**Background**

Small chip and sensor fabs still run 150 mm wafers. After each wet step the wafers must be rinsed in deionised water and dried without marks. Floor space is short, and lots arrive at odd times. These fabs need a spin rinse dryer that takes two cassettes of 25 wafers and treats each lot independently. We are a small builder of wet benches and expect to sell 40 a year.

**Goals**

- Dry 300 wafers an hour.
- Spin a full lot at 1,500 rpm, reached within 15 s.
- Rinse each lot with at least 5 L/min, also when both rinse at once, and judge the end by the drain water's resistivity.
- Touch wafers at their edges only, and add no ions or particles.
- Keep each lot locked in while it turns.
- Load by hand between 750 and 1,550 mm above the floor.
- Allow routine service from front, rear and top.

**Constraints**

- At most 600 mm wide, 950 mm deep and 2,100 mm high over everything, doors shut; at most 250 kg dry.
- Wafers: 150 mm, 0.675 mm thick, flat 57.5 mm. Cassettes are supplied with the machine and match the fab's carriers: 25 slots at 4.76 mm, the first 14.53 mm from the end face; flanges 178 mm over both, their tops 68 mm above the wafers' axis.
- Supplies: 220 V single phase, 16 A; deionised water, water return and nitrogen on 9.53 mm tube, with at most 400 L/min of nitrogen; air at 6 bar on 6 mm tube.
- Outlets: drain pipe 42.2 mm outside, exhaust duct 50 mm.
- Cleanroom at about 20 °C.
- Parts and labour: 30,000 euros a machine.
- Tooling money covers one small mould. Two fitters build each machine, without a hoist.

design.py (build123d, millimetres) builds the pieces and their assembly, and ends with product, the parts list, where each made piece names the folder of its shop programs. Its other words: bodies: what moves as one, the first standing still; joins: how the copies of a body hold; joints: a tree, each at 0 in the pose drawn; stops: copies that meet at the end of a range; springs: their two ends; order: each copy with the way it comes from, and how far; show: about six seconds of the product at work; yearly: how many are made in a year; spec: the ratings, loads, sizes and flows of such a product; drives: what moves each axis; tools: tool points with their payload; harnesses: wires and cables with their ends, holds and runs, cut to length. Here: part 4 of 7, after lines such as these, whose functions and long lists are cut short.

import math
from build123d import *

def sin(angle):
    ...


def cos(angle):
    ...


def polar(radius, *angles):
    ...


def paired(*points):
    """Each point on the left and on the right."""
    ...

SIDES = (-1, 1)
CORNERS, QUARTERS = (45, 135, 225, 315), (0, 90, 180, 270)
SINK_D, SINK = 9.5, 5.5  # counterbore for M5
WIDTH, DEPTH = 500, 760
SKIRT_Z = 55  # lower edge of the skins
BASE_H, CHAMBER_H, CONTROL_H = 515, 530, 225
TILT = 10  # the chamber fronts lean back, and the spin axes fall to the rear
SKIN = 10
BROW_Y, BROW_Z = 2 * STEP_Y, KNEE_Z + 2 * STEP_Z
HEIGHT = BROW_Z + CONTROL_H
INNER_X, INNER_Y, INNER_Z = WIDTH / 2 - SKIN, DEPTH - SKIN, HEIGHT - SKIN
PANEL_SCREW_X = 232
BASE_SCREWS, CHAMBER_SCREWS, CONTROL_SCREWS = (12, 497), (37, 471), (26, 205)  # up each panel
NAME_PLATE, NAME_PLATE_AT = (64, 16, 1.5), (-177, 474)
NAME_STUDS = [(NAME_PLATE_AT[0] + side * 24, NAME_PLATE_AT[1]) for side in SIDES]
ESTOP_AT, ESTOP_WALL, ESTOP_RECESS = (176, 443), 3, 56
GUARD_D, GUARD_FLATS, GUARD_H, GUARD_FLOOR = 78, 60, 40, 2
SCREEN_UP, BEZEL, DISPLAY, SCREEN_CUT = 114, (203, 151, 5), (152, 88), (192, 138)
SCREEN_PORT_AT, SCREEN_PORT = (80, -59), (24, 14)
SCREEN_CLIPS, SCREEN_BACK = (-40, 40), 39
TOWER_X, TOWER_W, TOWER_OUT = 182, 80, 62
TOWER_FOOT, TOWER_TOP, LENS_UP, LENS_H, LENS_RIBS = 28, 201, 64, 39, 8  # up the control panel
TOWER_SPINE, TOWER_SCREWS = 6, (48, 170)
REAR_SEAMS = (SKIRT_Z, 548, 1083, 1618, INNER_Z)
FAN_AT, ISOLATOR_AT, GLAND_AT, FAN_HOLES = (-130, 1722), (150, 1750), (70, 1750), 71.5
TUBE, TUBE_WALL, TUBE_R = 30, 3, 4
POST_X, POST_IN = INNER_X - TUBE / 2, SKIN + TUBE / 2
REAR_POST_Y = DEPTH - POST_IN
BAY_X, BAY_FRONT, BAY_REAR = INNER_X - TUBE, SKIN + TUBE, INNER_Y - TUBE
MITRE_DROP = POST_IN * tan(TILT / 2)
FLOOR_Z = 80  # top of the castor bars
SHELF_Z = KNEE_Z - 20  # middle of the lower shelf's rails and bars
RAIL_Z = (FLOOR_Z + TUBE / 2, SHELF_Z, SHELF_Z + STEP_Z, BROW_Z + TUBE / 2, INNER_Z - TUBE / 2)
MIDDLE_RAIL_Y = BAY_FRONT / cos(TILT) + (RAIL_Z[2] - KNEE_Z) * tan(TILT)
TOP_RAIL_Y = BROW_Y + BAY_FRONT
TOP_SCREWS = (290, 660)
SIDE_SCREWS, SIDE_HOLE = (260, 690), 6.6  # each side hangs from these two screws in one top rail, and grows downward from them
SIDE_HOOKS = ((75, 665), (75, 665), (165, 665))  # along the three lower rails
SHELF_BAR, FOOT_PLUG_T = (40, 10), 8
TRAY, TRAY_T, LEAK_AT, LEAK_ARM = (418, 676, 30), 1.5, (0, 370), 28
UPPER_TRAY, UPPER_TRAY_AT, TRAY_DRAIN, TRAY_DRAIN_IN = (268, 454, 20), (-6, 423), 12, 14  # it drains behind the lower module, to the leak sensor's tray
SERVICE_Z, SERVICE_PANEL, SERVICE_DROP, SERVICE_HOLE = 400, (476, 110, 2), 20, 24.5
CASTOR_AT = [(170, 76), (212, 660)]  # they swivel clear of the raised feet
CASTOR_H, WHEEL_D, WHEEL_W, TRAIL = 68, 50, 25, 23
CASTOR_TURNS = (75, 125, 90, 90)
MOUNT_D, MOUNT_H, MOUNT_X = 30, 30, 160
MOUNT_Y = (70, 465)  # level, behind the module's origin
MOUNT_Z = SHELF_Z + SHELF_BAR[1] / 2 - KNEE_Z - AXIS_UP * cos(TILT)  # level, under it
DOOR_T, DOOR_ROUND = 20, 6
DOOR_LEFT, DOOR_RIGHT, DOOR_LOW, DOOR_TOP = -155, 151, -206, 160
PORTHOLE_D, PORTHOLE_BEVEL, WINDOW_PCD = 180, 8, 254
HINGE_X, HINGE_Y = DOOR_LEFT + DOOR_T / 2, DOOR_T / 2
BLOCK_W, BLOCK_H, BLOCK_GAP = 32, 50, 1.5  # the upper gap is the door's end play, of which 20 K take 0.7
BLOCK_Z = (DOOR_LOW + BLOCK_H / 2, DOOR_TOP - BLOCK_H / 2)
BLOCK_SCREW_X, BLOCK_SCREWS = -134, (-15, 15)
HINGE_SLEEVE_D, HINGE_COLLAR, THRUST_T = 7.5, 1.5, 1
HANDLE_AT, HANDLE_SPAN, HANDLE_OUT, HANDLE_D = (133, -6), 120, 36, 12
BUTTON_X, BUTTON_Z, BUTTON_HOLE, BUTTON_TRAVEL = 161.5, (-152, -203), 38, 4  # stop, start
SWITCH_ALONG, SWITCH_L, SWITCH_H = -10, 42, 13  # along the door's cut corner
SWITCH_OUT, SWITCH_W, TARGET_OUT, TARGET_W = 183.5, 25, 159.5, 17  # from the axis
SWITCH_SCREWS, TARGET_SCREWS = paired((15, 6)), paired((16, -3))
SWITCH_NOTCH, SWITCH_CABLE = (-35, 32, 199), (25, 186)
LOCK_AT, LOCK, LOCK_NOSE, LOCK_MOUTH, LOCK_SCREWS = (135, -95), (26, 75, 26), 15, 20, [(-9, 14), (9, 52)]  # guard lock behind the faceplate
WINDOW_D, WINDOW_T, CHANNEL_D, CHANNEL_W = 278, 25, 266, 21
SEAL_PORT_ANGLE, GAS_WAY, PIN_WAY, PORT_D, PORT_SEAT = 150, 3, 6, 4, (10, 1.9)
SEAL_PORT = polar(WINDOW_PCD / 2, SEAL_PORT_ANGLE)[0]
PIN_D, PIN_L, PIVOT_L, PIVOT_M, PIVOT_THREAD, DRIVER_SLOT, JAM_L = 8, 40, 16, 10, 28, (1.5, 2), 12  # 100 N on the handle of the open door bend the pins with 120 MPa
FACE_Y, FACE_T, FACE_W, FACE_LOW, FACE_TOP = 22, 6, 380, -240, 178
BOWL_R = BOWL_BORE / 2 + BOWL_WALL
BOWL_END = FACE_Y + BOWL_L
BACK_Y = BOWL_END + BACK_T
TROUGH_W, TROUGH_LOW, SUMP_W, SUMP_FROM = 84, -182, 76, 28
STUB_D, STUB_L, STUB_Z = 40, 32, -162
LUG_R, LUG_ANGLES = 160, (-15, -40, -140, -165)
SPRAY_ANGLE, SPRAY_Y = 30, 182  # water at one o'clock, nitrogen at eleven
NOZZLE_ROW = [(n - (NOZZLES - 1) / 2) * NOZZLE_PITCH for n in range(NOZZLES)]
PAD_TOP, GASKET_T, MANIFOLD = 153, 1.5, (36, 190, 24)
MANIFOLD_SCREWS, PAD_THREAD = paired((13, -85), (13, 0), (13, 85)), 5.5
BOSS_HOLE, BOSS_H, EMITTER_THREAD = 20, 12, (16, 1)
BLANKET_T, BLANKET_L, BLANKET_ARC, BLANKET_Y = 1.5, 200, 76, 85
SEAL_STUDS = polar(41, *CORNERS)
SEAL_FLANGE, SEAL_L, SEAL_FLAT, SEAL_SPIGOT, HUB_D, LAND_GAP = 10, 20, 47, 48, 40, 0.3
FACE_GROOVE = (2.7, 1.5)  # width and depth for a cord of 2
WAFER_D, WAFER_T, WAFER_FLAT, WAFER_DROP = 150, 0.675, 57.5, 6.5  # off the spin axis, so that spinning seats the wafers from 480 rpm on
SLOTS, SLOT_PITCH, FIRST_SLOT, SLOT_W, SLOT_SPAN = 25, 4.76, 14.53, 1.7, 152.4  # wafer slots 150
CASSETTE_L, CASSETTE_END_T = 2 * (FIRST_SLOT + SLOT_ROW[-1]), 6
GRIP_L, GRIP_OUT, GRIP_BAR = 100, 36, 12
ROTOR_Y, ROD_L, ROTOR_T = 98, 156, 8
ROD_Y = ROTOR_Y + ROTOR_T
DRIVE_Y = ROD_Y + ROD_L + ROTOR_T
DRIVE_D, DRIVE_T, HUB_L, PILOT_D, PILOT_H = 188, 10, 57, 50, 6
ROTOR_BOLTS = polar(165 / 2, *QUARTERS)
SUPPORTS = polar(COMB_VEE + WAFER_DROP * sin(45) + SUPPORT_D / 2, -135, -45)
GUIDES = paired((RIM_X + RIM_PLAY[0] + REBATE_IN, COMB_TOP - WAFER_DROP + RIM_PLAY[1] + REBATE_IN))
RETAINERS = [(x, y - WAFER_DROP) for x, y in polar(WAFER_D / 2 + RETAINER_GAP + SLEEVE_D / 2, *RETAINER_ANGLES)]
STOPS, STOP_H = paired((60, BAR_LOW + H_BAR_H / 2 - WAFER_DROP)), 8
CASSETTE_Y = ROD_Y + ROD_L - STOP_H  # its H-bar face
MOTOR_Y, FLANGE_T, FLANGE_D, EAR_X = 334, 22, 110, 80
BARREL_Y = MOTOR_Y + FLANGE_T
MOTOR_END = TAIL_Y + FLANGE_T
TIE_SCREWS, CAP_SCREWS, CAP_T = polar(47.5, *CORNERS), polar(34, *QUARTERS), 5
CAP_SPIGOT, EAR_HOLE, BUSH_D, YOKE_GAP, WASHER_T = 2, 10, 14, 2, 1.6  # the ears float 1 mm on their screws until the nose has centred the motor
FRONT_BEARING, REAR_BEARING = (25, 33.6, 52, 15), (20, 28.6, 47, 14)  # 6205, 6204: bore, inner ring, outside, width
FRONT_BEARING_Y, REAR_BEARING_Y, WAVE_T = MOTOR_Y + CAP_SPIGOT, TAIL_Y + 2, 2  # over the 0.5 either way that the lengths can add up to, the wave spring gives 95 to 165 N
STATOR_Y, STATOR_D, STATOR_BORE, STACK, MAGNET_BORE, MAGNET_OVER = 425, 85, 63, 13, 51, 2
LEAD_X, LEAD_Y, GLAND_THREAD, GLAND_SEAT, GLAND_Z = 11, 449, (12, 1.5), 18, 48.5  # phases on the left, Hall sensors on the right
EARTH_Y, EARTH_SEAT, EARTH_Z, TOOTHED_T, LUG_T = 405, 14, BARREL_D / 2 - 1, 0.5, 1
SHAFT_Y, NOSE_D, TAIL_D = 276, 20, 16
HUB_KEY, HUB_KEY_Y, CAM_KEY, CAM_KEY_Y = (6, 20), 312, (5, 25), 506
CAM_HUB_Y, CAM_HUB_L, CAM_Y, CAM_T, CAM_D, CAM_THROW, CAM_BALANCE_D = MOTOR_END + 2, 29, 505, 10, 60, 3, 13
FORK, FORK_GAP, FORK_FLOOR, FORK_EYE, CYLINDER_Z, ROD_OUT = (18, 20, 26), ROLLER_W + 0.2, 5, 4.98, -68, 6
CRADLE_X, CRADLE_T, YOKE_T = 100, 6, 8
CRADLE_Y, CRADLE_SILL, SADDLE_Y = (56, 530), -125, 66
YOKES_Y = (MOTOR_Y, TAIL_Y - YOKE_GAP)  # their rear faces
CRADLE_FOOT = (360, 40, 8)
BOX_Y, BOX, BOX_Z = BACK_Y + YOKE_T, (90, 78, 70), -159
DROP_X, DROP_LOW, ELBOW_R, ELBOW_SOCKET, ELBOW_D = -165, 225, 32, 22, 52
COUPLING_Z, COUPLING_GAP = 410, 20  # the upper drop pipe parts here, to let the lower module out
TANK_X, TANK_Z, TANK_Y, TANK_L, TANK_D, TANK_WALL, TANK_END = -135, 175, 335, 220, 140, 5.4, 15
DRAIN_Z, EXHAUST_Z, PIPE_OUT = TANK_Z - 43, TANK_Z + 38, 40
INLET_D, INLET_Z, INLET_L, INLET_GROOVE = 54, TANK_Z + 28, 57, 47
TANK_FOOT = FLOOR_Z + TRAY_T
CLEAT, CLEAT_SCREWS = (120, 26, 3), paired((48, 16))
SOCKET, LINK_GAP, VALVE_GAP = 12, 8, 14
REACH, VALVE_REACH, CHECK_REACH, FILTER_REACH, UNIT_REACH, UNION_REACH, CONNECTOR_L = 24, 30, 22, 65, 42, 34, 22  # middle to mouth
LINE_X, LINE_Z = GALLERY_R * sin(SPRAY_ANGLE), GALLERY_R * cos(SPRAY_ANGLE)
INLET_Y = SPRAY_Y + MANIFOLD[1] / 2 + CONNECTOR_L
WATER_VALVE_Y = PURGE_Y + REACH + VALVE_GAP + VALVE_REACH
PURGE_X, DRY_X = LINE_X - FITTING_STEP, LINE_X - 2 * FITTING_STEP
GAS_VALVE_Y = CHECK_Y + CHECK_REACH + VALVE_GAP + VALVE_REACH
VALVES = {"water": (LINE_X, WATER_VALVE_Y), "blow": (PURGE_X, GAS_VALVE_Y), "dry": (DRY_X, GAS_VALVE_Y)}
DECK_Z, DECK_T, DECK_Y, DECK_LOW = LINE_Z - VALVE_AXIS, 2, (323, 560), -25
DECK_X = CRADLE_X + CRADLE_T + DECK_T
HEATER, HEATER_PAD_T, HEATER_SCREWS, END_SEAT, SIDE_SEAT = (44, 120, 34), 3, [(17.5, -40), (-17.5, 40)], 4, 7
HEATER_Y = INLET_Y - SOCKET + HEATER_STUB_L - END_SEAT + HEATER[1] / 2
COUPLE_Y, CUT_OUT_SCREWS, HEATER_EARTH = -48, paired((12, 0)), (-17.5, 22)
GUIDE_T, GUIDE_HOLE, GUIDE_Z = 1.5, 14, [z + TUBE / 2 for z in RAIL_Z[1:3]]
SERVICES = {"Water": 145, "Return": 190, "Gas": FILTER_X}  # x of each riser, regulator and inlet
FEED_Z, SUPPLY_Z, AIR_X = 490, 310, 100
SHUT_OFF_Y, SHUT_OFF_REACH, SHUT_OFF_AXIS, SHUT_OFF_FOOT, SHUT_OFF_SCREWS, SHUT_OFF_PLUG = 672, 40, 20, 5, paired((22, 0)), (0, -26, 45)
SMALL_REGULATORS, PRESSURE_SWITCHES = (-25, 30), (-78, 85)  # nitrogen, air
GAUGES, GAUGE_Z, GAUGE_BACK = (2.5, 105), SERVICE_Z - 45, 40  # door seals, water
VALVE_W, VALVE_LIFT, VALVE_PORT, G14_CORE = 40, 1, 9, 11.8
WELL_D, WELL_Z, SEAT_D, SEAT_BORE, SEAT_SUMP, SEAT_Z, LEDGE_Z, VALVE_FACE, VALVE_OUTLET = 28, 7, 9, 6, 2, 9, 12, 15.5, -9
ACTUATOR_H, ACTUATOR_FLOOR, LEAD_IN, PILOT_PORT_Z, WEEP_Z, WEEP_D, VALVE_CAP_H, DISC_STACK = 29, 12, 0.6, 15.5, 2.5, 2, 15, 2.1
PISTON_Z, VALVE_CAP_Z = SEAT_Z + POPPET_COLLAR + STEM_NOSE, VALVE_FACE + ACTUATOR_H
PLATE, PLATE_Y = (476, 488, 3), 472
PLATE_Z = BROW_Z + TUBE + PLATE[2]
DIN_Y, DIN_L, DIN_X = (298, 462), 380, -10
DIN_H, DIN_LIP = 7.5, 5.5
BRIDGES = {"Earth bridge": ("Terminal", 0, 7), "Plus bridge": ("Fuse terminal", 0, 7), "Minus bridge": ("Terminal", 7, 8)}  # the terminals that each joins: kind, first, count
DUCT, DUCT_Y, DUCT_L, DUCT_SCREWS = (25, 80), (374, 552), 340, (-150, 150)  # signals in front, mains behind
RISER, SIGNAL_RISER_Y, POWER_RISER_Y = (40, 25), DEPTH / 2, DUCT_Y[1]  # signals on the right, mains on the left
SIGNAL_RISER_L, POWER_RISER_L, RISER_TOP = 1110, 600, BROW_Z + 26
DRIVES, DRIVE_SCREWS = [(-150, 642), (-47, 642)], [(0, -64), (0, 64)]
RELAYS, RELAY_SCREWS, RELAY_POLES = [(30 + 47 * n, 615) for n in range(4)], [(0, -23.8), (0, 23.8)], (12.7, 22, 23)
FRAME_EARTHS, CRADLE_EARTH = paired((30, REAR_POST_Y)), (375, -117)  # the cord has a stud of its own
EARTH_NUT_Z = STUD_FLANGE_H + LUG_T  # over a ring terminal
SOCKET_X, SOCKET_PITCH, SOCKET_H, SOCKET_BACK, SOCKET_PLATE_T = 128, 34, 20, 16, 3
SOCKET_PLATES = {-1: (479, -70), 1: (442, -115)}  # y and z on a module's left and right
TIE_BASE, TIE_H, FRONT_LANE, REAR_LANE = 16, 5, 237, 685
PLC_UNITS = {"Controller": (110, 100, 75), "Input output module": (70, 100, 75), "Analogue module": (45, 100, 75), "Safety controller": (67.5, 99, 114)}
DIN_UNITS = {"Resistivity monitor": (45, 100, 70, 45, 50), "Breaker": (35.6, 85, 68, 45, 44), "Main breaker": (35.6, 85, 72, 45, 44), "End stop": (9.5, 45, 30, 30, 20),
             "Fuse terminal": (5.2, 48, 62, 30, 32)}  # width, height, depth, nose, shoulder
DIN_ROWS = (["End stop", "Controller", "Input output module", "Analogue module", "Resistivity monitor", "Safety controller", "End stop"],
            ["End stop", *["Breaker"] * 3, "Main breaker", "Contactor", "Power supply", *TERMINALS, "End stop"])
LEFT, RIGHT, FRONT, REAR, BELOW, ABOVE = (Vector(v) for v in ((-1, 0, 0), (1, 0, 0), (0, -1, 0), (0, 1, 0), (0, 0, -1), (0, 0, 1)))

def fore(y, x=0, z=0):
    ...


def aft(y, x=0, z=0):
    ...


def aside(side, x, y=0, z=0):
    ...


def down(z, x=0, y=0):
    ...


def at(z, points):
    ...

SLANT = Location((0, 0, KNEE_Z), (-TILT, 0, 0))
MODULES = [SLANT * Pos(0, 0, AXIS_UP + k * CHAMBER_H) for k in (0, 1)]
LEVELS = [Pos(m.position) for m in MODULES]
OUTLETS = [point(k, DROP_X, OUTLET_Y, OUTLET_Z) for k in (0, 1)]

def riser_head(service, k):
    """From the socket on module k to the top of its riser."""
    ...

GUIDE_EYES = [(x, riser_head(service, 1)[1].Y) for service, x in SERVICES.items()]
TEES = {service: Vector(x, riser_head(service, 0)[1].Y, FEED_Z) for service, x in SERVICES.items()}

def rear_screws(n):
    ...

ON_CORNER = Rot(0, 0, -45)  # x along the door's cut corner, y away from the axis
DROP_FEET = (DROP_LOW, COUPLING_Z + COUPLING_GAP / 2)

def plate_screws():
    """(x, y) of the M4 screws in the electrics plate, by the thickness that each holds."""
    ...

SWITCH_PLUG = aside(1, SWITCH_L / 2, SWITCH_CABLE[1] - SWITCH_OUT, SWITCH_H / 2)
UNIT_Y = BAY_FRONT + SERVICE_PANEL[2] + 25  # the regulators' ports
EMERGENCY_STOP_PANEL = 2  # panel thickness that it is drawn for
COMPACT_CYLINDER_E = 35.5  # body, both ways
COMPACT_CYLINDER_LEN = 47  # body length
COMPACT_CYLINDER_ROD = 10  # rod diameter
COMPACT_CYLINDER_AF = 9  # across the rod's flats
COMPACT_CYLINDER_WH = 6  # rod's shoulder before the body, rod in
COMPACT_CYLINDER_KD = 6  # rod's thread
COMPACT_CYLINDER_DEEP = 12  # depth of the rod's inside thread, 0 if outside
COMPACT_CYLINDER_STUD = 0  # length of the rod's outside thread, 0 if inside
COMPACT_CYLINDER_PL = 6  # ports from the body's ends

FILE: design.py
def make_compact_cylinder_rod():
    top = COMPACT_CYLINDER_LEN + COMPACT_CYLINDER_WH
    low, high = (Align.CENTER, Align.CENTER, Align.MIN), (Align.CENTER, Align.CENTER, Align.MAX)
    with BuildPart() as rod:
        with Locations((0, 0, top)):
            Cylinder(COMPACT_CYLINDER_ROD / 2, top - 2 * COMPACT_CYLINDER_PL - 0.5, align=high)
        chamfer(rod.faces().sort_by(Axis.Z)[-1].edges(), 0.5)
        with Locations((COMPACT_CYLINDER_AF / 2 + 5, 0, top), (-COMPACT_CYLINDER_AF / 2 - 5, 0, top)):
            Box(10, COMPACT_CYLINDER_ROD, COMPACT_CYLINDER_WH - 1, align=high, mode=Mode.SUBTRACT)  # flats for a spanner
        with Locations((0, 0, top)):
            if COMPACT_CYLINDER_STUD:
                Cylinder(COMPACT_CYLINDER_KD / 2, COMPACT_CYLINDER_STUD, align=low)
            else:
                Cylinder(COMPACT_CYLINDER_KD / 2, COMPACT_CYLINDER_DEEP, align=high, mode=Mode.SUBTRACT)
    return rod.part


BIMETAL_THERMOSTAT_CAP = 17  # cap's brim
BIMETAL_THERMOSTAT_CAP_H = 4.5  # top of the cap's collar
BIMETAL_THERMOSTAT_BODY = 15  # body diameter
BIMETAL_THERMOSTAT_BODY_H = 11  # top of the body
BIMETAL_THERMOSTAT_TOP = 20  # top of the tabs
BIMETAL_THERMOSTAT_TAB = 6.3  # tab width
BIMETAL_THERMOSTAT_TAB_T = 0.8  # tab thickness
BIMETAL_THERMOSTAT_PITCH = 24  # between the screws
BIMETAL_THERMOSTAT_HOLE = 3.4  # screw hole
BIMETAL_THERMOSTAT_LONG = 32  # length over the bracket

def make_bimetal_thermostat_body():
    with BuildPart() as body:
        with Locations((0, 0, 0.6)):
            Cylinder(BIMETAL_THERMOSTAT_BODY / 2 - 0.5, BIMETAL_THERMOSTAT_BODY_H - 0.6, align=(Align.CENTER, Align.CENTER, Align.MIN))
        with Locations((0, 0, BIMETAL_THERMOSTAT_CAP_H)):
            Cylinder(BIMETAL_THERMOSTAT_BODY / 2, BIMETAL_THERMOSTAT_BODY_H - BIMETAL_THERMOSTAT_CAP_H, align=(Align.CENTER, Align.CENTER, Align.MIN))
        fillet(body.edges().group_by(Axis.Z)[-1], 0.4)
        with Locations((0, 0, BIMETAL_THERMOSTAT_BODY_H)):
            Box(1.6, BIMETAL_THERMOSTAT_BODY - 2, 3, align=(Align.CENTER, Align.CENTER, Align.CENTER))  # the rib between the tabs
    return body.part


def make_bimetal_thermostat_cap():
    with BuildPart() as cap:
        Cylinder(BIMETAL_THERMOSTAT_CAP / 2, 1.5, align=(Align.CENTER, Align.CENTER, Align.MIN))
        fillet(cap.edges().group_by(Axis.Z)[0], 0.5)
        Cylinder(BIMETAL_THERMOSTAT_BODY / 2 - 0.1, BIMETAL_THERMOSTAT_CAP_H, align=(Align.CENTER, Align.CENTER, Align.MIN))  # the collar, crimped on the body
        with Locations((0, 0, 0.6)):
            Cylinder(BIMETAL_THERMOSTAT_BODY / 2 - 0.5, BIMETAL_THERMOSTAT_CAP_H, align=(Align.CENTER, Align.CENTER, Align.MIN), mode=Mode.SUBTRACT)
    return cap.part


def make_bimetal_thermostat_bracket():
    a, b, c = BIMETAL_THERMOSTAT_CAP / 2 + 0.1, BIMETAL_THERMOSTAT_CAP / 2 + 0.3, BIMETAL_THERMOSTAT_LONG / 2
    with BuildPart() as bracket:
        with BuildSketch(Plane.XZ):  # seen from the side: the ring lies on the brim, the ears step down to the surface
            with BuildLine():
                Polyline((-c, 0.1), (-b, 0.1), (-a, 1.5), (a, 1.5), (b, 0.1), (c, 0.1), (c, 0.7), (b + 0.45, 0.7), (a + 0.45, 2.1), (-a - 0.45, 2.1), (-b - 0.45, 0.7), (-c, 0.7), close=True)
            make_face()
        extrude(amount=15, both=True)
        with BuildSketch():
            with BuildSketch(mode=Mode.PRIVATE) as rounds:
                Circle(BIMETAL_THERMOSTAT_CAP / 2 + 1.6)
                with Locations((-BIMETAL_THERMOSTAT_PITCH / 2, 0), (BIMETAL_THERMOSTAT_PITCH / 2, 0)):
                    Circle((BIMETAL_THERMOSTAT_LONG - BIMETAL_THERMOSTAT_PITCH) / 2)
            make_hull(rounds.sketch.edges())
            Circle(BIMETAL_THERMOSTAT_BODY / 2 + 0.1, mode=Mode.SUBTRACT)
            with Locations((-BIMETAL_THERMOSTAT_PITCH / 2, 0), (BIMETAL_THERMOSTAT_PITCH / 2, 0)):
                Circle(BIMETAL_THERMOSTAT_HOLE / 2, mode=Mode.SUBTRACT)
        extrude(amount=5, mode=Mode.INTERSECT)
    return bracket.part


def make_bimetal_thermostat_tabs():
    with BuildPart() as tabs:
        for s in (-1, 1):
            with Locations((s * 3.9, 0, BIMETAL_THERMOSTAT_BODY_H + BIMETAL_THERMOSTAT_TAB_T / 2)):
                Box(5, BIMETAL_THERMOSTAT_TAB, BIMETAL_THERMOSTAT_TAB_T)
            with Locations((s * 3.4, 0, BIMETAL_THERMOSTAT_BODY_H)):
                Cylinder(1.5, 1.5, align=(Align.CENTER, Align.CENTER, Align.MIN))  # rivet
            with Locations((s * (6.4 - BIMETAL_THERMOSTAT_TAB_T / 2), 0, BIMETAL_THERMOSTAT_BODY_H)):
                Box(BIMETAL_THERMOSTAT_TAB_T, BIMETAL_THERMOSTAT_TAB, BIMETAL_THERMOSTAT_TOP - BIMETAL_THERMOSTAT_BODY_H, align=(Align.CENTER, Align.CENTER, Align.MIN))
            with Locations(Location((s * 6, 0, BIMETAL_THERMOSTAT_TOP - 4), (0, 90, 0))):
                Cylinder(0.9, 3, mode=Mode.SUBTRACT)  # the receptacle snaps in this hole
        chamfer(tabs.edges().group_by(Axis.Z)[-1].filter_by(Axis.X), 1)
    return tabs.part


DIN_CONTACTOR_W = 45  # width along the rail
DIN_CONTACTOR_H = 85  # height across it
DIN_CONTACTOR_D = 97  # depth from the rail's face
DIN_CONTACTOR_NOSE = 51.0  # height of the front
DIN_CONTACTOR_SH = 67.9  # depth of the shoulders


def make_din_contactor_case():
    UP = (Align.CENTER, Align.CENTER, Align.MIN)
    return Box(DIN_CONTACTOR_W, DIN_CONTACTOR_H, DIN_CONTACTOR_SH + 5.5, align=UP) + Box(DIN_CONTACTOR_W, DIN_CONTACTOR_NOSE, DIN_CONTACTOR_D + 5.5, align=UP) - Box(DIN_CONTACTOR_W + 2, 32, 5.5, align=UP) - Pos(0, 0, 4.3) * Box(DIN_CONTACTOR_W + 2, 35.2, 1.2, align=UP) - [Pos(0, y * DIN_CONTACTOR_H / 2, 0.55 * DIN_CONTACTOR_SH + 5.5) * Box(0.5 * min(DIN_CONTACTOR_W, 18), 16, 8) for y in (-1, 1)]


DIN_DEVICE_W = 40  # width along the rail
DIN_DEVICE_H = 125  # height across it
DIN_DEVICE_D = 113  # depth from the rail's face
DIN_DEVICE_NOSE = 110  # height of the front
DIN_DEVICE_SH = 100  # depth of the shoulders


def make_din_device_case():
    UP = (Align.CENTER, Align.CENTER, Align.MIN)
    return Box(DIN_DEVICE_W, DIN_DEVICE_H, DIN_DEVICE_SH + 5.5, align=UP) + Box(DIN_DEVICE_W, DIN_DEVICE_NOSE, DIN_DEVICE_D + 5.5, align=UP) - Box(DIN_DEVICE_W + 2, 32, 5.5, align=UP) - Pos(0, 0, 4.3) * Box(DIN_DEVICE_W + 2, 35.2, 1.2, align=UP) - [Pos(0, y * DIN_DEVICE_H / 2, 0.55 * DIN_DEVICE_SH + 5.5) * Box(0.5 * min(DIN_DEVICE_W, 18), 16, 8) for y in (-1, 1)]


DIN_TERMINAL_W = 5.2  # width along the rail
DIN_TERMINAL_H = 47.7  # height across it
DIN_TERMINAL_D = 42  # depth from the rail's face
DIN_TERMINAL_NOSE = 33.39  # height of the front
DIN_TERMINAL_SH = 31.5  # depth of the shoulders


def make_din_terminal_case():
    UP = (Align.CENTER, Align.CENTER, Align.MIN)
    return Box(DIN_TERMINAL_W, DIN_TERMINAL_H, DIN_TERMINAL_SH + 5.5, align=UP) + Box(DIN_TERMINAL_W, DIN_TERMINAL_NOSE, DIN_TERMINAL_D + 5.5, align=UP) - Box(DIN_TERMINAL_W + 2, 32, 5.5, align=UP) - Pos(0, 0, 4.3) * Box(DIN_TERMINAL_W + 2, 35.2, 1.2, align=UP) - [Pos(0, y * DIN_TERMINAL_H / 2, 0.55 * DIN_TERMINAL_SH + 5.5) * Box(0.5 * min(DIN_TERMINAL_W, 18), 16, 8) for y in (-1, 1)]


PLC_BEHIND = 5  # how far the housing reaches behind the rail's front face
PLC_RAIL = 35  # rail width


def make_plc_housing(width, height, depth):
    with BuildPart() as housing:
        with Locations((0, 0, -PLC_BEHIND)):
            Box(width, height, depth * 0.7, align=(Align.CENTER, Align.CENTER, Align.MIN))
            Box(width, height * 0.5, depth, align=(Align.CENTER, Align.CENTER, Align.MIN))  # the front with lamps
        Box(width, PLC_RAIL + 0.4, 1.3, align=(Align.CENTER, Align.CENTER, Align.MAX), mode=Mode.SUBTRACT)  # room for the rail's flanges
        Box(width, PLC_RAIL - 4, PLC_BEHIND, align=(Align.CENTER, Align.CENTER, Align.MAX), mode=Mode.SUBTRACT)  # hook above and latch below stay
        count = max(int(width // 6), 2)
        with Locations((0, height * 0.4, depth * 0.7 - PLC_BEHIND), (0, -height * 0.4, depth * 0.7 - PLC_BEHIND)):
            with GridLocations(5.08, 1, count, 1):
                Cylinder(1.8, 6, mode=Mode.SUBTRACT)  # terminal screws
        with Locations((0, height / 2, depth * 0.5), (0, -height / 2, depth * 0.5)):
            with GridLocations(5.08, 1, count, 1):
                Box(3, 12, 3, mode=Mode.SUBTRACT)  # wire entries
    return housing.part


RUBBER_GROMMET_HOLE = 14  # hole in the panel
RUBBER_GROMMET_T = 1.5  # panel thickness
RUBBER_GROMMET_BORE = 10  # bore, for the tube
RUBBER_GROMMET_OD = 18  # flange diameter
RUBBER_GROMMET_F = 2  # flange thickness, each side
RUBBER_GROMMET_H = 5.5  # height over all
RUBBER_GROMMET_SKIN = 0  # skin that closes the bore at the outer face, 0 if open


def make_rubber_grommet_grommet():
    with BuildPart() as grommet:
        with Locations((0, 0, RUBBER_GROMMET_F / 2), (0, 0, -RUBBER_GROMMET_T - RUBBER_GROMMET_F / 2)):
            Cylinder(RUBBER_GROMMET_OD / 2, RUBBER_GROMMET_F)
        fillet(grommet.edges(), 0.4 * RUBBER_GROMMET_F)
        with Locations((0, 0, -RUBBER_GROMMET_T / 2)):
            Cylinder(RUBBER_GROMMET_HOLE / 2, RUBBER_GROMMET_T)  # the groove that the panel sits in
        with Locations((0, 0, RUBBER_GROMMET_F - RUBBER_GROMMET_SKIN)):
            Cylinder(RUBBER_GROMMET_BORE / 2, RUBBER_GROMMET_H - RUBBER_GROMMET_SKIN, align=(Align.CENTER, Align.CENTER, Align.MAX), mode=Mode.SUBTRACT)
        rims = grommet.edges().filter_by(GeomType.CIRCLE).filter_by(lambda e: abs(e.radius - RUBBER_GROMMET_BORE / 2) < 0.01).sort_by(Axis.Z)
        fillet(rims[:1] if RUBBER_GROMMET_SKIN else rims, 0.2 * RUBBER_GROMMET_F)
    return grommet.part


# Where the copies stand
def fores(y, points):
    return [fore(y, x, z) for x, z in points]


def afts(y, points):
    return [aft(y, x, z) for x, z in points]


def on_rails(*levels):
    """The hooks of the left side, then those of the right."""
    return [facing(y, side * INNER_X, RAIL_Z[n] + TUBE / 2) for side, facing in zip(SIDES, (fore, aft)) for n in levels for y in SIDE_HOOKS[n]]


def on_line(x, y, turn=0):
    return Location((x, y, LINE_Z), (0, 0, turn))


def on_valves(z):
    """The water valve's pilot port looks to the rear, the others' to the front."""
    return [on_line(x, y, 180 * (name == "water")) * Pos(0, 0, z) for name, (x, y) in VALVES.items()]


def din_places():
    widths = {name: sizes[0] for name, sizes in (PLC_UNITS | DIN_UNITS).items()} | {"Contactor": DIN_CONTACTOR_W, "Power supply": DIN_DEVICE_W, "Terminal": DIN_TERMINAL_W}
    places = {name: [] for name in widths}
    for y, row in zip(DIN_Y, DIN_ROWS):
        x = DIN_X - DIN_L / 2 + 15
        for name in row:
            places[name].append(Pos(x + widths[name] / 2, y, PLATE_Z + DIN_H - (0 if name in PLC_UNITS else DIN_LIP)))
            x += widths[name]
    _, length, _, _, shoulder = DIN_UNITS["Fuse terminal"]
    clamps = {"Terminal": Pos(0, DIN_TERMINAL_H / 2, DIN_LIP + 0.55 * DIN_TERMINAL_SH - 4), "Fuse terminal": Pos(0, length / 2, DIN_LIP + shoulder / 2)}
    for name, (kind, first, count) in BRIDGES.items():  # each on the side away from its wires
        places[name] = [places[kind][first + count - 1] * Rot(0, 0, 180) * clamps[kind] if name == "Earth bridge" else places[kind][first] * clamps[kind]]
    return places


FRONTS = [fore(SKIN, 0, SKIRT_Z), *(SLANT * fore(SKIN, 0, k * CHAMBER_H) for k in (0, 1)), fore(BROW_Y + SKIN, 0, BROW_Z)]
REARS = [aft(INNER_Y, 0, z) for z in REAR_SEAMS[:4]]
FEET = paired((POST_X, POST_IN), (POST_X, REAR_POST_Y))
CASTORS = at(FLOOR_Z - SHELF_BAR[1], paired(*CASTOR_AT))
FORKS = [c * Rot(0, 0, a) for c, a in zip(CASTORS, CASTOR_TURNS)]
WHEELS = [f * fore(0, -TRAIL, WHEEL_D / 2 - CASTOR_H) for f in FORKS]
CLEATS = [fore(TANK_Y - TANK_END, TANK_X, TANK_FOOT), aft(TANK_Y + TANK_L + TANK_END, TANK_X, TANK_FOOT)]
SCREEN = fore(BROW_Y, 0, BROW_Z + SCREEN_UP)
TOWERS = at(BROW_Z, paired((TOWER_X, BROW_Y)))
ESTOP = fore(-GUARD_FLOOR, ESTOP_AT[0], SKIRT_Z + ESTOP_AT[1])
ISOLATOR = aft(DEPTH, *ISOLATOR_AT)
SHUT_OFF = Pos(SERVICES["Water"], SHUT_OFF_Y, SUPPLY_Z)
COUPLING = Location((DROP_X, OUTLETS[1].Y, COUPLING_Z), (0, 0, 180))
SIGNAL_RISER = Plane((BAY_X, SIGNAL_RISER_Y, RISER_TOP - SIGNAL_RISER_L / 2), ABOVE, LEFT).location
POWER_RISER = Plane((-BAY_X, POWER_RISER_Y, RISER_TOP - POWER_RISER_L / 2), ABOVE, RIGHT).location
CABINET_TIES = {  # origin on the face, x along the bundle
    "rail rear": Plane((POST_X, 300, SHELF_Z - TUBE / 2), REAR, BELOW), "rail front": Plane((POST_X, 160, SHELF_Z - TUBE / 2), REAR, BELOW),
    "bar right": Plane((120, MODULES[0].position.Y + MOUNT_Y[0], SHELF_Z - SHELF_BAR[1] / 2), RIGHT, BELOW), "bar left": Plane((15, MODULES[0].position.Y + MOUNT_Y[0], SHELF_Z - SHELF_BAR[1] / 2), RIGHT, BELOW),
    "tray": Plane((140, LEAK_AT[1], TANK_FOOT), RIGHT, ABOVE),
    **{name: Plane((x, y, PLATE_Z), REAR, ABOVE) for name, x, y in (("front right", 192, 290), ("right", 224, 480), ("rear right", 224, 620), ("inlet", 205, 615), ("left", -210, 462))},
    **{name: Plane((x, y, PLATE_Z), RIGHT, ABOVE) for name, x, y in (("front left", -50, FRONT_LANE), ("rear", 120, REAR_LANE))},
}
HANDS = {"Left": -1, "Right": 1}

IN_CABINET = {
    **{f"{hand} base post": [Pos(side * POST_X, POST_IN, SKIRT_Z)] for hand, side in HANDS.items()},
    **{f"{hand} slant post": [SLANT * Pos(side * POST_X, POST_IN, MITRE_DROP)] for hand, side in HANDS.items()},
    **{f"{hand} top post": [Pos(side * POST_X, BROW_Y + POST_IN, BROW_Z - MITRE_DROP)] for hand, side in HANDS.items()},
    **{f"{hand} rear post": [Pos(side * POST_X, REAR_POST_Y, SKIRT_Z)] for hand, side in HANDS.items()},
    "Long rail": afts(BAY_FRONT, paired(*[(POST_X, z) for z in RAIL_Z[:2]])),
    "Middle rail": afts(MIDDLE_RAIL_Y, paired((POST_X, RAIL_Z[2]))),
    "Top rail": afts(TOP_RAIL_Y, paired(*[(POST_X, z) for z in RAIL_Z[3:]])),
    "Cross rail": [*(aside(1, -BAY_X, POST_IN, z) for z in RAIL_Z[:2]), SLANT * aside(1, -BAY_X, POST_IN, CHAMBER_H - 7),
                   *(aside(1, -BAY_X, BROW_Y + POST_IN, z) for z in RAIL_Z[3:]), *(aside(1, -BAY_X, REAR_POST_Y, z) for z in RAIL_Z)],
    "Shelf bar": [level * Pos(0, y, MOUNT_Z) for level in LEVELS for y in MOUNT_Y],
    "Castor bar": [Pos(0, y, FLOOR_Z) for _, y in CASTOR_AT],
    "Foot plug": at(SKIRT_Z, FEET),
    "Drip tray": [Pos(0, DEPTH / 2, FLOOR_Z)],
    "Upper tray": [Pos(*UPPER_TRAY_AT, RAIL_Z[2] + SHELF_BAR[1] / 2)],
    "Tank cleat": CLEATS,
    "Service panel": [fore(BAY_FRONT + SERVICE_PANEL[2], 0, SERVICE_Z)],
    "Levelling foot": at(0, FEET[:2]),
    "Anchor foot": at(0, FEET[2:]),
    "Foot nut": [down(SKIRT_Z, x, y) for x, y in FEET],
    "Castor stem": CASTORS,
    "Castor fork": FORKS,
    "Castor wheel": WHEELS,
    "Shock mount": [level * Pos(x, y, MOUNT_Z) for level in LEVELS for x, y in paired(*[(MOUNT_X, y) for y in MOUNT_Y])],
    "Mount screw": [level * Pos(x, y, MOUNT_Z + MOUNT_H + CRADLE_FOOT[2]) for level in LEVELS for x, y in paired(*[(MOUNT_X, y) for y in MOUNT_Y])],
    "Base panel": FRONTS[:1],
    "Chamber panel": FRONTS[1:3],
    "Control panel": FRONTS[3:],
    "Left side panel": [aside(-1, -INNER_X)],
    "Right side panel": [aside(1, INNER_X)],
    "Top cover": [Pos(0, PLATE_Y, INNER_Z)],
    "Utility panel": REARS[:1],
    "Rear cover": REARS[1:3],
    "Mains panel": REARS[3:],
    "Front screw": [front * place for front, screws in zip(FRONTS, (BASE_SCREWS, CHAMBER_SCREWS, CHAMBER_SCREWS, CONTROL_SCREWS)) for place in at(SKIN - SINK, paired(*[(PANEL_SCREW_X, v) for v in screws]))],
    "Rear screw": afts(DEPTH - SINK, paired(*[(POST_X, z) for n in range(4) for z in rear_screws(n)])),
    "Top screw": at(HEIGHT - SINK, paired(*[(POST_X, y) for y in TOP_SCREWS])),
    "Side insert": [aside(-side, side * INNER_X, y, RAIL_Z[-1]) for side in SIDES for y in SIDE_SCREWS],
    "Side screw": [aside(-side, side * BAY_X, y, RAIL_Z[-1]) for side in SIDES for y in SIDE_SCREWS],
    "Tray hook": on_rails(0),
    "Side hook": on_rails(1, 2),
    "Name plate": [FRONTS[0] * Pos(*NAME_PLATE_AT, SKIN)],
    "Small stud": [*(FRONTS[0] * down(SKIN, x, y) for x, y in NAME_STUDS), Pos(*LEAK_AT, TANK_FOOT)],
    "Small nut": [*(FRONTS[0] * down(0, x, y) for x, y in NAME_STUDS), Pos(*LEAK_AT, TANK_FOOT + 3)],
    "Emergency stop guard": [ESTOP * Pos(0, 0, -GUARD_FLOOR)],
    "Emergency stop body": [ESTOP],
    "Emergency stop head": [ESTOP],
    "Emergency stop nut": [ESTOP * Pos(0, 0, EMERGENCY_STOP_PANEL - GUARD_FLOOR - ESTOP_WALL)],
    "Emergency stop contacts": [ESTOP],
    "Screen housing": [SCREEN],
    "Screen bezel": [SCREEN],
    "Screen glass": [SCREEN],
    "Screen port cover": [SCREEN * Pos(*SCREEN_PORT_AT, BEZEL[2] - 2)],
    "Screen clip": [SCREEN * Rot(0, 0, a) * down(-SKIN, -SCREEN_CUT[0] / 2 - 3.7, y) for a in (0, 180) for y in SCREEN_CLIPS],
    "Tower body": TOWERS,
    **{f"{colour} lens": [t * Pos(0, 0, LENS_UP + n * LENS_H) for t in TOWERS] for n, colour in enumerate(("Green", "Amber", "Red"))},
    "Tower screw": [t * aft(SKIN, 0, v) for t in TOWERS for v in TOWER_SCREWS],
    "Separator": [aft(TANK_Y, TANK_X, TANK_Z)],
    "Separator front": [fore(TANK_Y, TANK_X, TANK_Z)],
    "Separator rear": [aft(TANK_Y + TANK_L, TANK_X, TANK_Z)],
    "Cleat screw": [c * place for c in CLEATS for place in at(CLEAT[2], CLEAT_SCREWS)],
    "Drain pipe": [aft(TANK_Y + TANK_L, TANK_X, DRAIN_Z)],
    "Exhaust pipe": [aft(TANK_Y + TANK_L, TANK_X, EXHAUST_Z)],
    "Inlet socket": [Pos(DROP_X, outlet.Y, INLET_Z) for outlet in OUTLETS],
    "Inlet O-ring": [Pos(DROP_X, outlet.Y, INLET_Z + INLET_GROOVE - 0.5) for outlet in OUTLETS],
    "Lower drop pipe": [Pos(DROP_X, OUTLETS[0].Y, DROP_LOW)],
    "Upper drop pipe": [Pos(DROP_X, OUTLETS[1].Y, DROP_FEET[1])],
    "Tail pipe": [Pos(DROP_X, OUTLETS[1].Y, DROP_LOW)],
    "Pipe coupling": [COUPLING * Pos(0, 0, -COUPLING_GAP / 2 - ELBOW_SOCKET)],
    "Drain elbow": [Pos(outlet) for outlet in OUTLETS],
    "Hose clip": [Pos(outlet) * place for outlet in OUTLETS for place in (aside(1, ELBOW_R + ELBOW_SOCKET / 2), Pos(0, 0, -ELBOW_R - ELBOW_SOCKET / 2))]
    + [COUPLING * Pos(0, 0, side * (COUPLING_GAP + ELBOW_SOCKET) / 2) for side in SIDES],
    "Leak sensor": [Pos(*LEAK_AT, TANK_FOOT)],
    **{f"{service} regulator": [fore(UNIT_Y, x, SERVICE_Z)] for service, x in SERVICES.items()},
    "Small regulator": [fore(BAY_FRONT + SERVICE_PANEL[2], x, SERVICE_Z) for x in SMALL_REGULATORS],
    "Regulator nut": [fore(BAY_FRONT, x, SERVICE_Z) for x in (*SERVICES.values(), *SMALL_REGULATORS)] + [aft(BAY_FRONT + SERVICE_PANEL[2], x, GAUGE_Z) for x in GAUGES],
    "Pressure gauge": [fore(BAY_FRONT, x, GAUGE_Z) for x in GAUGES],
    "Pressure switch": [fore(BAY_FRONT, x, SERVICE_Z) for x in PRESSURE_SWITCHES],
    "Reducing tee": [Location(TEES["Water"], (0, -90, 0))],
    "Riser tee": [Location(TEES[service], (0, -90, 0)) for service in ("Return", "Gas")],
    **{f"{service} feed tube": [Pos(x, UNIT_Y, SERVICE_Z + UNIT_REACH - SOCKET)] for service, x in SERVICES.items()},
    **{f"{level} {service.lower()} tube": [Pos(riser_head(service, k)[0])] for service in SERVICES for k, level in enumerate(("Lower", "Upper"))},
    **{f"{service} inlet tube": [Pos(x, UNIT_Y, SERVICE_Z - UNIT_REACH + SOCKET)] for service, x in SERVICES.items()},
    **{f"{service} union": [aft(DEPTH, x, SUPPLY_Z)] for service, x in SERVICES.items()},
    "Shut-off valve": [SHUT_OFF],
    "Shut-off tube": [SHUT_OFF * aft(SHUT_OFF_REACH - SOCKET)],
    "Shut-off bracket": [SHUT_OFF * Pos(0, 0, -SHUT_OFF_AXIS)],
    "Shut-off screw": [SHUT_OFF * place for place in at(SHUT_OFF_FOOT - SHUT_OFF_AXIS, SHUT_OFF_SCREWS)],
    "Air union": [aft(DEPTH, AIR_X, SUPPLY_Z)],
    "Union nut": [fore(INNER_Y, x, SUPPLY_Z) for x in (*SERVICES.values(), AIR_X)],
    "Electrics plate": [Pos(0, PLATE_Y, PLATE_Z)],
    "Plate screw": at(PLATE_Z, paired(*[(POST_X, y) for y in TOP_SCREWS])),
    "Gear screw": [Pos(x, y, PLATE_Z + t) for t, screws in plate_screws().items() for x, y in screws],
    "DIN rail": [Pos(DIN_X, y, PLATE_Z) for y in DIN_Y],
    **din_places(),
    "Wire duct": [Pos(0, y, PLATE_Z) for y in DUCT_Y],
    "Wire duct lid": [Pos(0, y, PLATE_Z + DUCT[1]) for y in DUCT_Y],
    "Riser duct": [SIGNAL_RISER],
    "Riser duct lid": [SIGNAL_RISER * Pos(0, 0, RISER[1])],
    "Mains duct": [POWER_RISER],
    "Mains duct lid": [POWER_RISER * Pos(0, 0, RISER[1])],
    "Riser duct screw": [*(aside(-1, BAY_X - 1.5, SIGNAL_RISER_Y, z) for z in RAIL_Z[1:3]), *(aside(1, 1.5 - BAY_X, POWER_RISER_Y, z) for z in RAIL_Z[2:4])],
    "Frame tie mount": [plane.location for plane in CABINET_TIES.values()],
    "Frame earth stud": at(BROW_Z + TUBE, FRAME_EARTHS),
    "Frame earth nut": [place * Rot(0, 0, 30) for place in at(BROW_Z + TUBE + EARTH_NUT_Z, FRAME_EARTHS)],
    "Tube guide": [Pos(0, REAR_POST_Y, z) for z in GUIDE_Z],
    "Guide grommet": [Pos(x, y, z + GUIDE_T) for z in GUIDE_Z for x, y in GUIDE_EYES],
    "Motor drive": at(PLATE_Z, DRIVES),
    "Heater relay": at(PLATE_Z, RELAYS),
    "Fan": [fore(INNER_Y, *FAN_AT)],
    "Fan guard": [fore(INNER_Y - 25, *FAN_AT)],
    "Fan screw": [fore(INNER_Y - 26.5, *FAN_AT) * Pos(p) for p in polar(FAN_HOLES * cos(45), *CORNERS)],
    "Isolator front": [ISOLATOR],
    "Isolator knob": [ISOLATOR],
    "Isolator contacts": [ISOLATOR * Pos(0, 0, -SKIN)],
    "Mains gland": [aft(DEPTH, *GLAND_AT)],
    "Gland nut": [fore(INNER_Y, *GLAND_AT)],
}

GAS_PAD, WATER_PAD = PADS = [Rot(0, side * SPRAY_ANGLE, 0) * Pos(0, SPRAY_Y, PAD_TOP) for side in SIDES]
SWITCH, TARGET = (fore(0) * ON_CORNER * Pos(SWITCH_ALONG, out) for out in (SWITCH_OUT, TARGET_OUT))
CASSETTE = fore(CASSETTE_Y, 0, -WAFER_DROP)
BUTTONS = [fore(FACE_Y, BUTTON_X, z) for z in BUTTON_Z]
GUARD_LOCK = aft(FACE_Y + FACE_T, *LOCK_AT) * Rot(0, 0, 45)
HEATER_AT, POSITIONER = Pos(-LINE_X, HEATER_Y, LINE_Z), Pos(0, CAM_Y, CYLINDER_Z)
CYLINDER = POSITIONER * Location((0, 0, -COMPACT_CYLINDER_LEN), (0, 0, 135))
CUT_OUT = [f"Cut-out {part}" for part in ("body", "cap", "bracket", "tabs")]
UPPER_PIN, LOWER_PIN = Pos(HINGE_X, HINGE_Y, DOOR_TOP - BLOCK_H - PIN_L / 2), Pos(HINGE_X, HINGE_Y, DOOR_LOW + BLOCK_H + BLOCK_GAP - THRUST_T)
PORT_HEIGHTS = (COMPACT_CYLINDER_PL, COMPACT_CYLINDER_LEN - COMPACT_CYLINDER_PL)
CYLINDER_PORTS = [CYLINDER * fore(-COMPACT_CYLINDER_E / 2, 0, z) for z in PORT_HEIGHTS]
FLANK_X = CRADLE_X + CRADLE_T
BARE_Y = (BLANKET_Y + BLANKET_L + BOWL_END) / 2  # the shell behind its blankets


def on_shell(angle, y):
    out = Vector(sin(angle), 0, cos(angle))
    return Plane(out * BOWL_R + REAR * y, REAR, out)


MODULE_TIES = {  # origin on the face, x along the bundle
    "sill front": Plane((FLANK_X, 185, -138), REAR, RIGHT), "sill rear": Plane((FLANK_X, 307, -200), REAR, RIGHT), "tail": Plane((FLANK_X, 492, -70), ABOVE, RIGHT),
    **{f"{hand} flank": Plane((side * FLANK_X, 332, -80), ABOVE, RIGHT * side) for hand, side in (("left", -1), ("right", 1))},
    **{f"{hand} deck": Plane((side * DECK_X, 332, 30), ABOVE, RIGHT * side) for hand, side in (("left", -1), ("right", 1))},
    **{f"{hand} {name}": on_shell(side * 46, y) for hand, side in (("left", -1), ("right", 1)) for name, y in (("shell front", 130), ("shell rear", 255))},
    **{f"{hand} {name}": Plane((side * 60, BACK_Y, z), RIGHT, REAR) for hand, side in (("left", -1), ("right", 1)) for name, z in (("back", 90), ("back top", 112))},
    "crown": on_shell(0, 265), "inside": Plane((-CRADLE_X, 415, -15), ABOVE, RIGHT),
    "lower hose": Plane((CRADLE_X, 503, -28), ABOVE, LEFT), "raise hose": Plane((CRADLE_X, 520, -28), ABOVE, LEFT),
    "motor socket": Plane((-FLANK_X, 425, CRADLE_EARTH[1]), REAR, LEFT), "over motor": Plane((-60, 430, DECK_Z - DECK_T), RIGHT, BELOW),
    "deck tail": Plane((FLANK_X, DECK_Y[1] - 10, 40), REAR, LEFT), "deck front": Plane((-45, DECK_Y[0] + 12, DECK_Z), REAR, ABOVE),
    "blanket lead": on_shell(70, BARE_Y), "ridge": Plane(on_shell(16, BARE_Y).location * Rot(0, 0, 90)),
    "crossing": Plane((LINE_X, WATER_VALVE_Y - (VALVE_W - TIE_BASE) / 2, LINE_Z + VALVE_CAP_Z + VALVE_CAP_H), RIGHT, ABOVE),
    "dry cap": Plane((DRY_X, GAS_VALVE_Y - (VALVE_W - TIE_BASE) / 2, LINE_Z + VALVE_CAP_Z + VALVE_CAP_H), REAR, ABOVE),
    "hall lead": Plane((60, 430, DECK_Z - DECK_T), RIGHT, BELOW), "hall inside": Plane((CRADLE_X, 410, -15), ABOVE, LEFT), "hall socket": Plane((FLANK_X, 385, -117), ABOVE, RIGHT),
}
TIE_SEATS = {  # the piece and copy that they are stuck to
    ("Cradle side", 0): ("left flank", "inside", "motor socket"),
    ("Cradle side", 1): ("right flank", "sill front", "sill rear", "tail", "lower hose", "raise hose", "hall inside", "hall socket"),
    ("Valve deck", 0): ("left deck", "right deck", "over motor", "hall lead", "deck tail", "deck front"),
    ("Bowl shell", 0): ("left shell front", "left shell rear", "right shell front", "right shell rear", "crown", "ridge", "blanket lead"),
    ("Bowl back", 0): ("left back", "left back top", "right back", "right back top"),
    ("Valve cap", 0): ("crossing",),
    ("Valve cap", 2): ("dry cap",),
}

IN_MODULE = {
    "Socket plate": [Location((side * SOCKET_X, y, z), (0, 0, 90 - 90 * side)) for side, (y, z) in SOCKET_PLATES.items()],
    "Panel socket": [Pos(side * SOCKET_X, y + way * SOCKET_PITCH / 2, z) for side, (y, z) in SOCKET_PLATES.items() for way in SIDES],  # motor, heaters, sensors, controls
    "Socket nut": [down(z - SOCKET_PLATE_T, side * SOCKET_X, y + way * SOCKET_PITCH / 2) for side, (y, z) in SOCKET_PLATES.items() for way in SIDES],
    "Tie mount": [plane.location for plane in MODULE_TIES.values()],
    "Cradle earth stud": [aside(-1, -FLANK_X, *CRADLE_EARTH)],
    "Cradle earth nut": [aside(-1, -FLANK_X - EARTH_NUT_Z, *CRADLE_EARTH)],
    "Cradle side": [aside(1, -CRADLE_X - CRADLE_T), aside(1, CRADLE_X)],
    "Cradle foot": [Rot(TILT, 0, 0) * Pos(0, y, MOUNT_Z + MOUNT_H) for y in MOUNT_Y],
    "Saddle": [fore(SADDLE_Y)],
    "Bulkhead": [fore(BOX_Y)],
    "Motor yoke": [fore(y) for y in YOKES_Y],
    "Faceplate": [fore(FACE_Y)],
    "Bowl shell": [aft(FACE_Y)],

    "Trough": [aft(FACE_Y + FACE_T, 0, TROUGH_LOW)],
    "Bowl back": [fore(BOWL_END)],
    "Drain stub": [aft(BOWL_END, 0, STUB_Z)],
    "Bowl screw": afts(BOX_Y, polar(LUG_R, *LUG_ANGLES)),
    "Manifold pad": PADS,
    "Manifold gasket": PADS,
    "Water manifold": [WATER_PAD * Pos(0, 0, GASKET_T)],
    "Gas manifold": [GAS_PAD * Pos(0, 0, GASKET_T)],
    "Manifold screw": [pad * place for pad in PADS for place in at(GASKET_T + MANIFOLD[2], MANIFOLD_SCREWS)],
    "Nozzle": [WATER_PAD * down(GASKET_T, 0, y) for y in NOZZLE_ROW],
    "Connector": afts(INLET_Y - CONNECTOR_L, paired((LINE_X, LINE_Z))),
    "Emitter boss": [Pos(0, SPRAY_Y, BOWL_R)],
    "Static eliminator": [Pos(0, SPRAY_Y, BOWL_R + BOSS_H)],
    "Blanket heater": [aft(BLANKET_Y) * Rot(0, 0, a) for a in (0, 180)],
    "Seal stud": afts(BACK_Y, SEAL_STUDS),
    "Seal housing": [aft(BACK_Y)],
    "Seal housing O-ring": [aft(BACK_Y + FACE_GROOVE[1] / 2)],
    "Seal nut": afts(BACK_Y + SEAL_FLANGE, SEAL_STUDS),
    "Push-in fitting": [Pos(0, BACK_Y + SEAL_FLANGE / 2, SEAL_FLAT), aft(FACE_Y + FACE_T, HINGE_X, BLOCK_Z[1]), *CYLINDER_PORTS,
                        *(place * fore(-VALVE_W / 2) for place in on_valves(VALVE_FACE + PILOT_PORT_Z))],
    "Button body": BUTTONS,
    "Stop button": BUTTONS[:1],
    "Start button": BUTTONS[1:],
    "Button nut": [b * down(-FACE_T) for b in BUTTONS],
    "Button contacts": [b * Pos(0, 0, -16) for b in BUTTONS],
    "Lead grommet": [fore(FACE_Y) * ON_CORNER * Pos(SWITCH_CABLE)],
    "Switch spacer": [SWITCH],
    "Door switch": [SWITCH],
    "Switch plug": [SWITCH * SWITCH_PLUG],
    "Switch plug nut": [SWITCH * SWITCH_PLUG],
    "Switch screw": [SWITCH * place for place in at(SWITCH_H - 4, SWITCH_SCREWS)],
    "Guard lock": [GUARD_LOCK],
    "Lock bolt": [GUARD_LOCK],
    "Lock screw": [GUARD_LOCK * place for place in at(LOCK[2], LOCK_SCREWS)],
    "Locking pin": [aft(DOOR_T, *LOCK_AT)],
    "Door": [fore(DOOR_T)],
    "Window": [fore(DOOR_T)],
    "Door seal": [fore(DOOR_T + CHANNEL_W / 2)],
    "Bead ring": [fore(DOOR_T + CHANNEL_W / 2) * Rot(0, 0, SEAL_PORT_ANGLE)],
    "Window screw": fores(SINK, polar(WINDOW_PCD / 2, *CORNERS)),
    "Port O-ring": [fore(DOOR_T - PORT_SEAT[1] / 2, *SEAL_PORT), fore(FACE_Y - PORT_SEAT[1] / 2, HINGE_X, BLOCK_Z[1])],
    "Gas way plug": [aside(-1, DOOR_LEFT + 0.5, HINGE_Y, SEAL_PORT[1])],
    "Handle": [fore(0, *HANDLE_AT)],
    "Handle screw": [aft(DOOR_T - SINK, HANDLE_AT[0], HANDLE_AT[1] + side * HANDLE_SPAN / 2) for side in SIDES],
    "Switch actuator": [TARGET],
    "Actuator screw": [TARGET * place for place in at(SWITCH_H - 4, TARGET_SCREWS)],
    "Lower hinge block": [fore(FACE_Y, HINGE_X, BLOCK_Z[0])],
    "Upper hinge block": [fore(FACE_Y, HINGE_X, BLOCK_Z[1])],
    **{name: [fore(y, BLOCK_SCREW_X, z + v) for z in BLOCK_Z for v in BLOCK_SCREWS] for name, y in (("Hinge sleeve", FACE_Y), ("Hinge screw", SINK))},
    "Upper hinge pin": [UPPER_PIN],
    "Pin O-ring": [UPPER_PIN * Pos(0, 0, 6)],
    "Lower hinge pin": [LOWER_PIN],
    "Thrust washer": [LOWER_PIN],
    "Jam screw": [LOWER_PIN * down(-PIVOT_THREAD - JAM_L)],
    "Rotor ring": [fore(ROD_Y)],
    "Rotor back": [fore(DRIVE_Y)],
    "Support rod": fores(ROD_Y + ROD_L, SUPPORTS),
    "Guide rod": [place * Rot(0, 0, angle) for place, angle in zip(fores(ROD_Y + ROD_L, GUIDES), (90, 0))],
    "Retaining rod": fores(ROD_Y + ROD_L, RETAINERS),
    "Rod sleeve": fores(ROD_Y + ROD_L, RETAINERS),
    "Cassette stop": fores(ROD_Y + ROD_L, STOPS),
    "Rotor bolt": fores(ROD_Y + ROD_L, ROTOR_BOLTS),
    "Drive plate": [aft(DRIVE_Y)],
    "Hub bolt": [fore(DRIVE_Y - PILOT_H)],
    "Hub O-ring": [fore(DRIVE_Y - PILOT_H + FACE_GROOVE[1] / 2)],
    "Hub key": [Pos(0, HUB_KEY_Y, (NOSE_D - HUB_KEY[0] - 1) / 2)],
    "Cassette H-bar": [CASSETTE],
    "Cassette comb": [CASSETTE * Location((0, 0, CASSETTE_L / 2), (0, angle, 0)) for angle in (180, 0)],
    "Cassette end wall": [CASSETTE * Location((0, 0, CASSETTE_L), (0, 180, 0))],
    "Cassette handle": [Plane((-GRIP_BAR / 2, CASSETTE_Y - CASSETTE_L - GRIP_OUT, -WAFER_DROP), BELOW, RIGHT).location],
    "Wafer lot": [CASSETTE * Pos(0, 0, FIRST_SLOT - SLOT_W / 2)],
    "Motor shaft": [aft(SHAFT_Y)],
    "Shaft spacer": [fore(FRONT_BEARING_Y)],
    "Front flange": [aft(MOTOR_Y)],
    "Motor barrel": [aft(BARREL_Y)],
    "Rear flange": [fore(MOTOR_END)],
    "Bearing cap": [fore(MOTOR_Y)],
    "Bearing cap screw": fores(MOTOR_Y - CAP_T, CAP_SCREWS),
    "Tie screw": fores(MOTOR_Y + SINK, TIE_SCREWS) + afts(MOTOR_END - SINK, TIE_SCREWS),
    "Motor bush": afts(YOKES_Y[1], paired((EAR_X, 0))),
    **{name: [aft(y + over, x) for y in (BARREL_Y, MOTOR_END + YOKE_GAP) for x in (-EAR_X, EAR_X)] for name, over in (("Motor washer", 0), ("Motor screw", WASHER_T))},
    "Front bearing inner": [aft(FRONT_BEARING_Y)],
    "Front bearing outer": [aft(FRONT_BEARING_Y)],
    "Rear bearing inner": [aft(REAR_BEARING_Y)],
    "Rear bearing outer": [aft(REAR_BEARING_Y)],
    "Wave spring": [aft(REAR_BEARING_Y + REAR_BEARING[3])],
    "Motor stator": [aft(STATOR_Y)],
    "Motor magnet ring": [aft(STATOR_Y - MAGNET_OVER)],
    "Motor gland": at(GLAND_Z, paired((LEAD_X, LEAD_Y))),
    "Toothed washer": [Pos(0, EARTH_Y, EARTH_Z), HEATER_AT * Pos(*HEATER_EARTH, HEATER[2] / 2)],
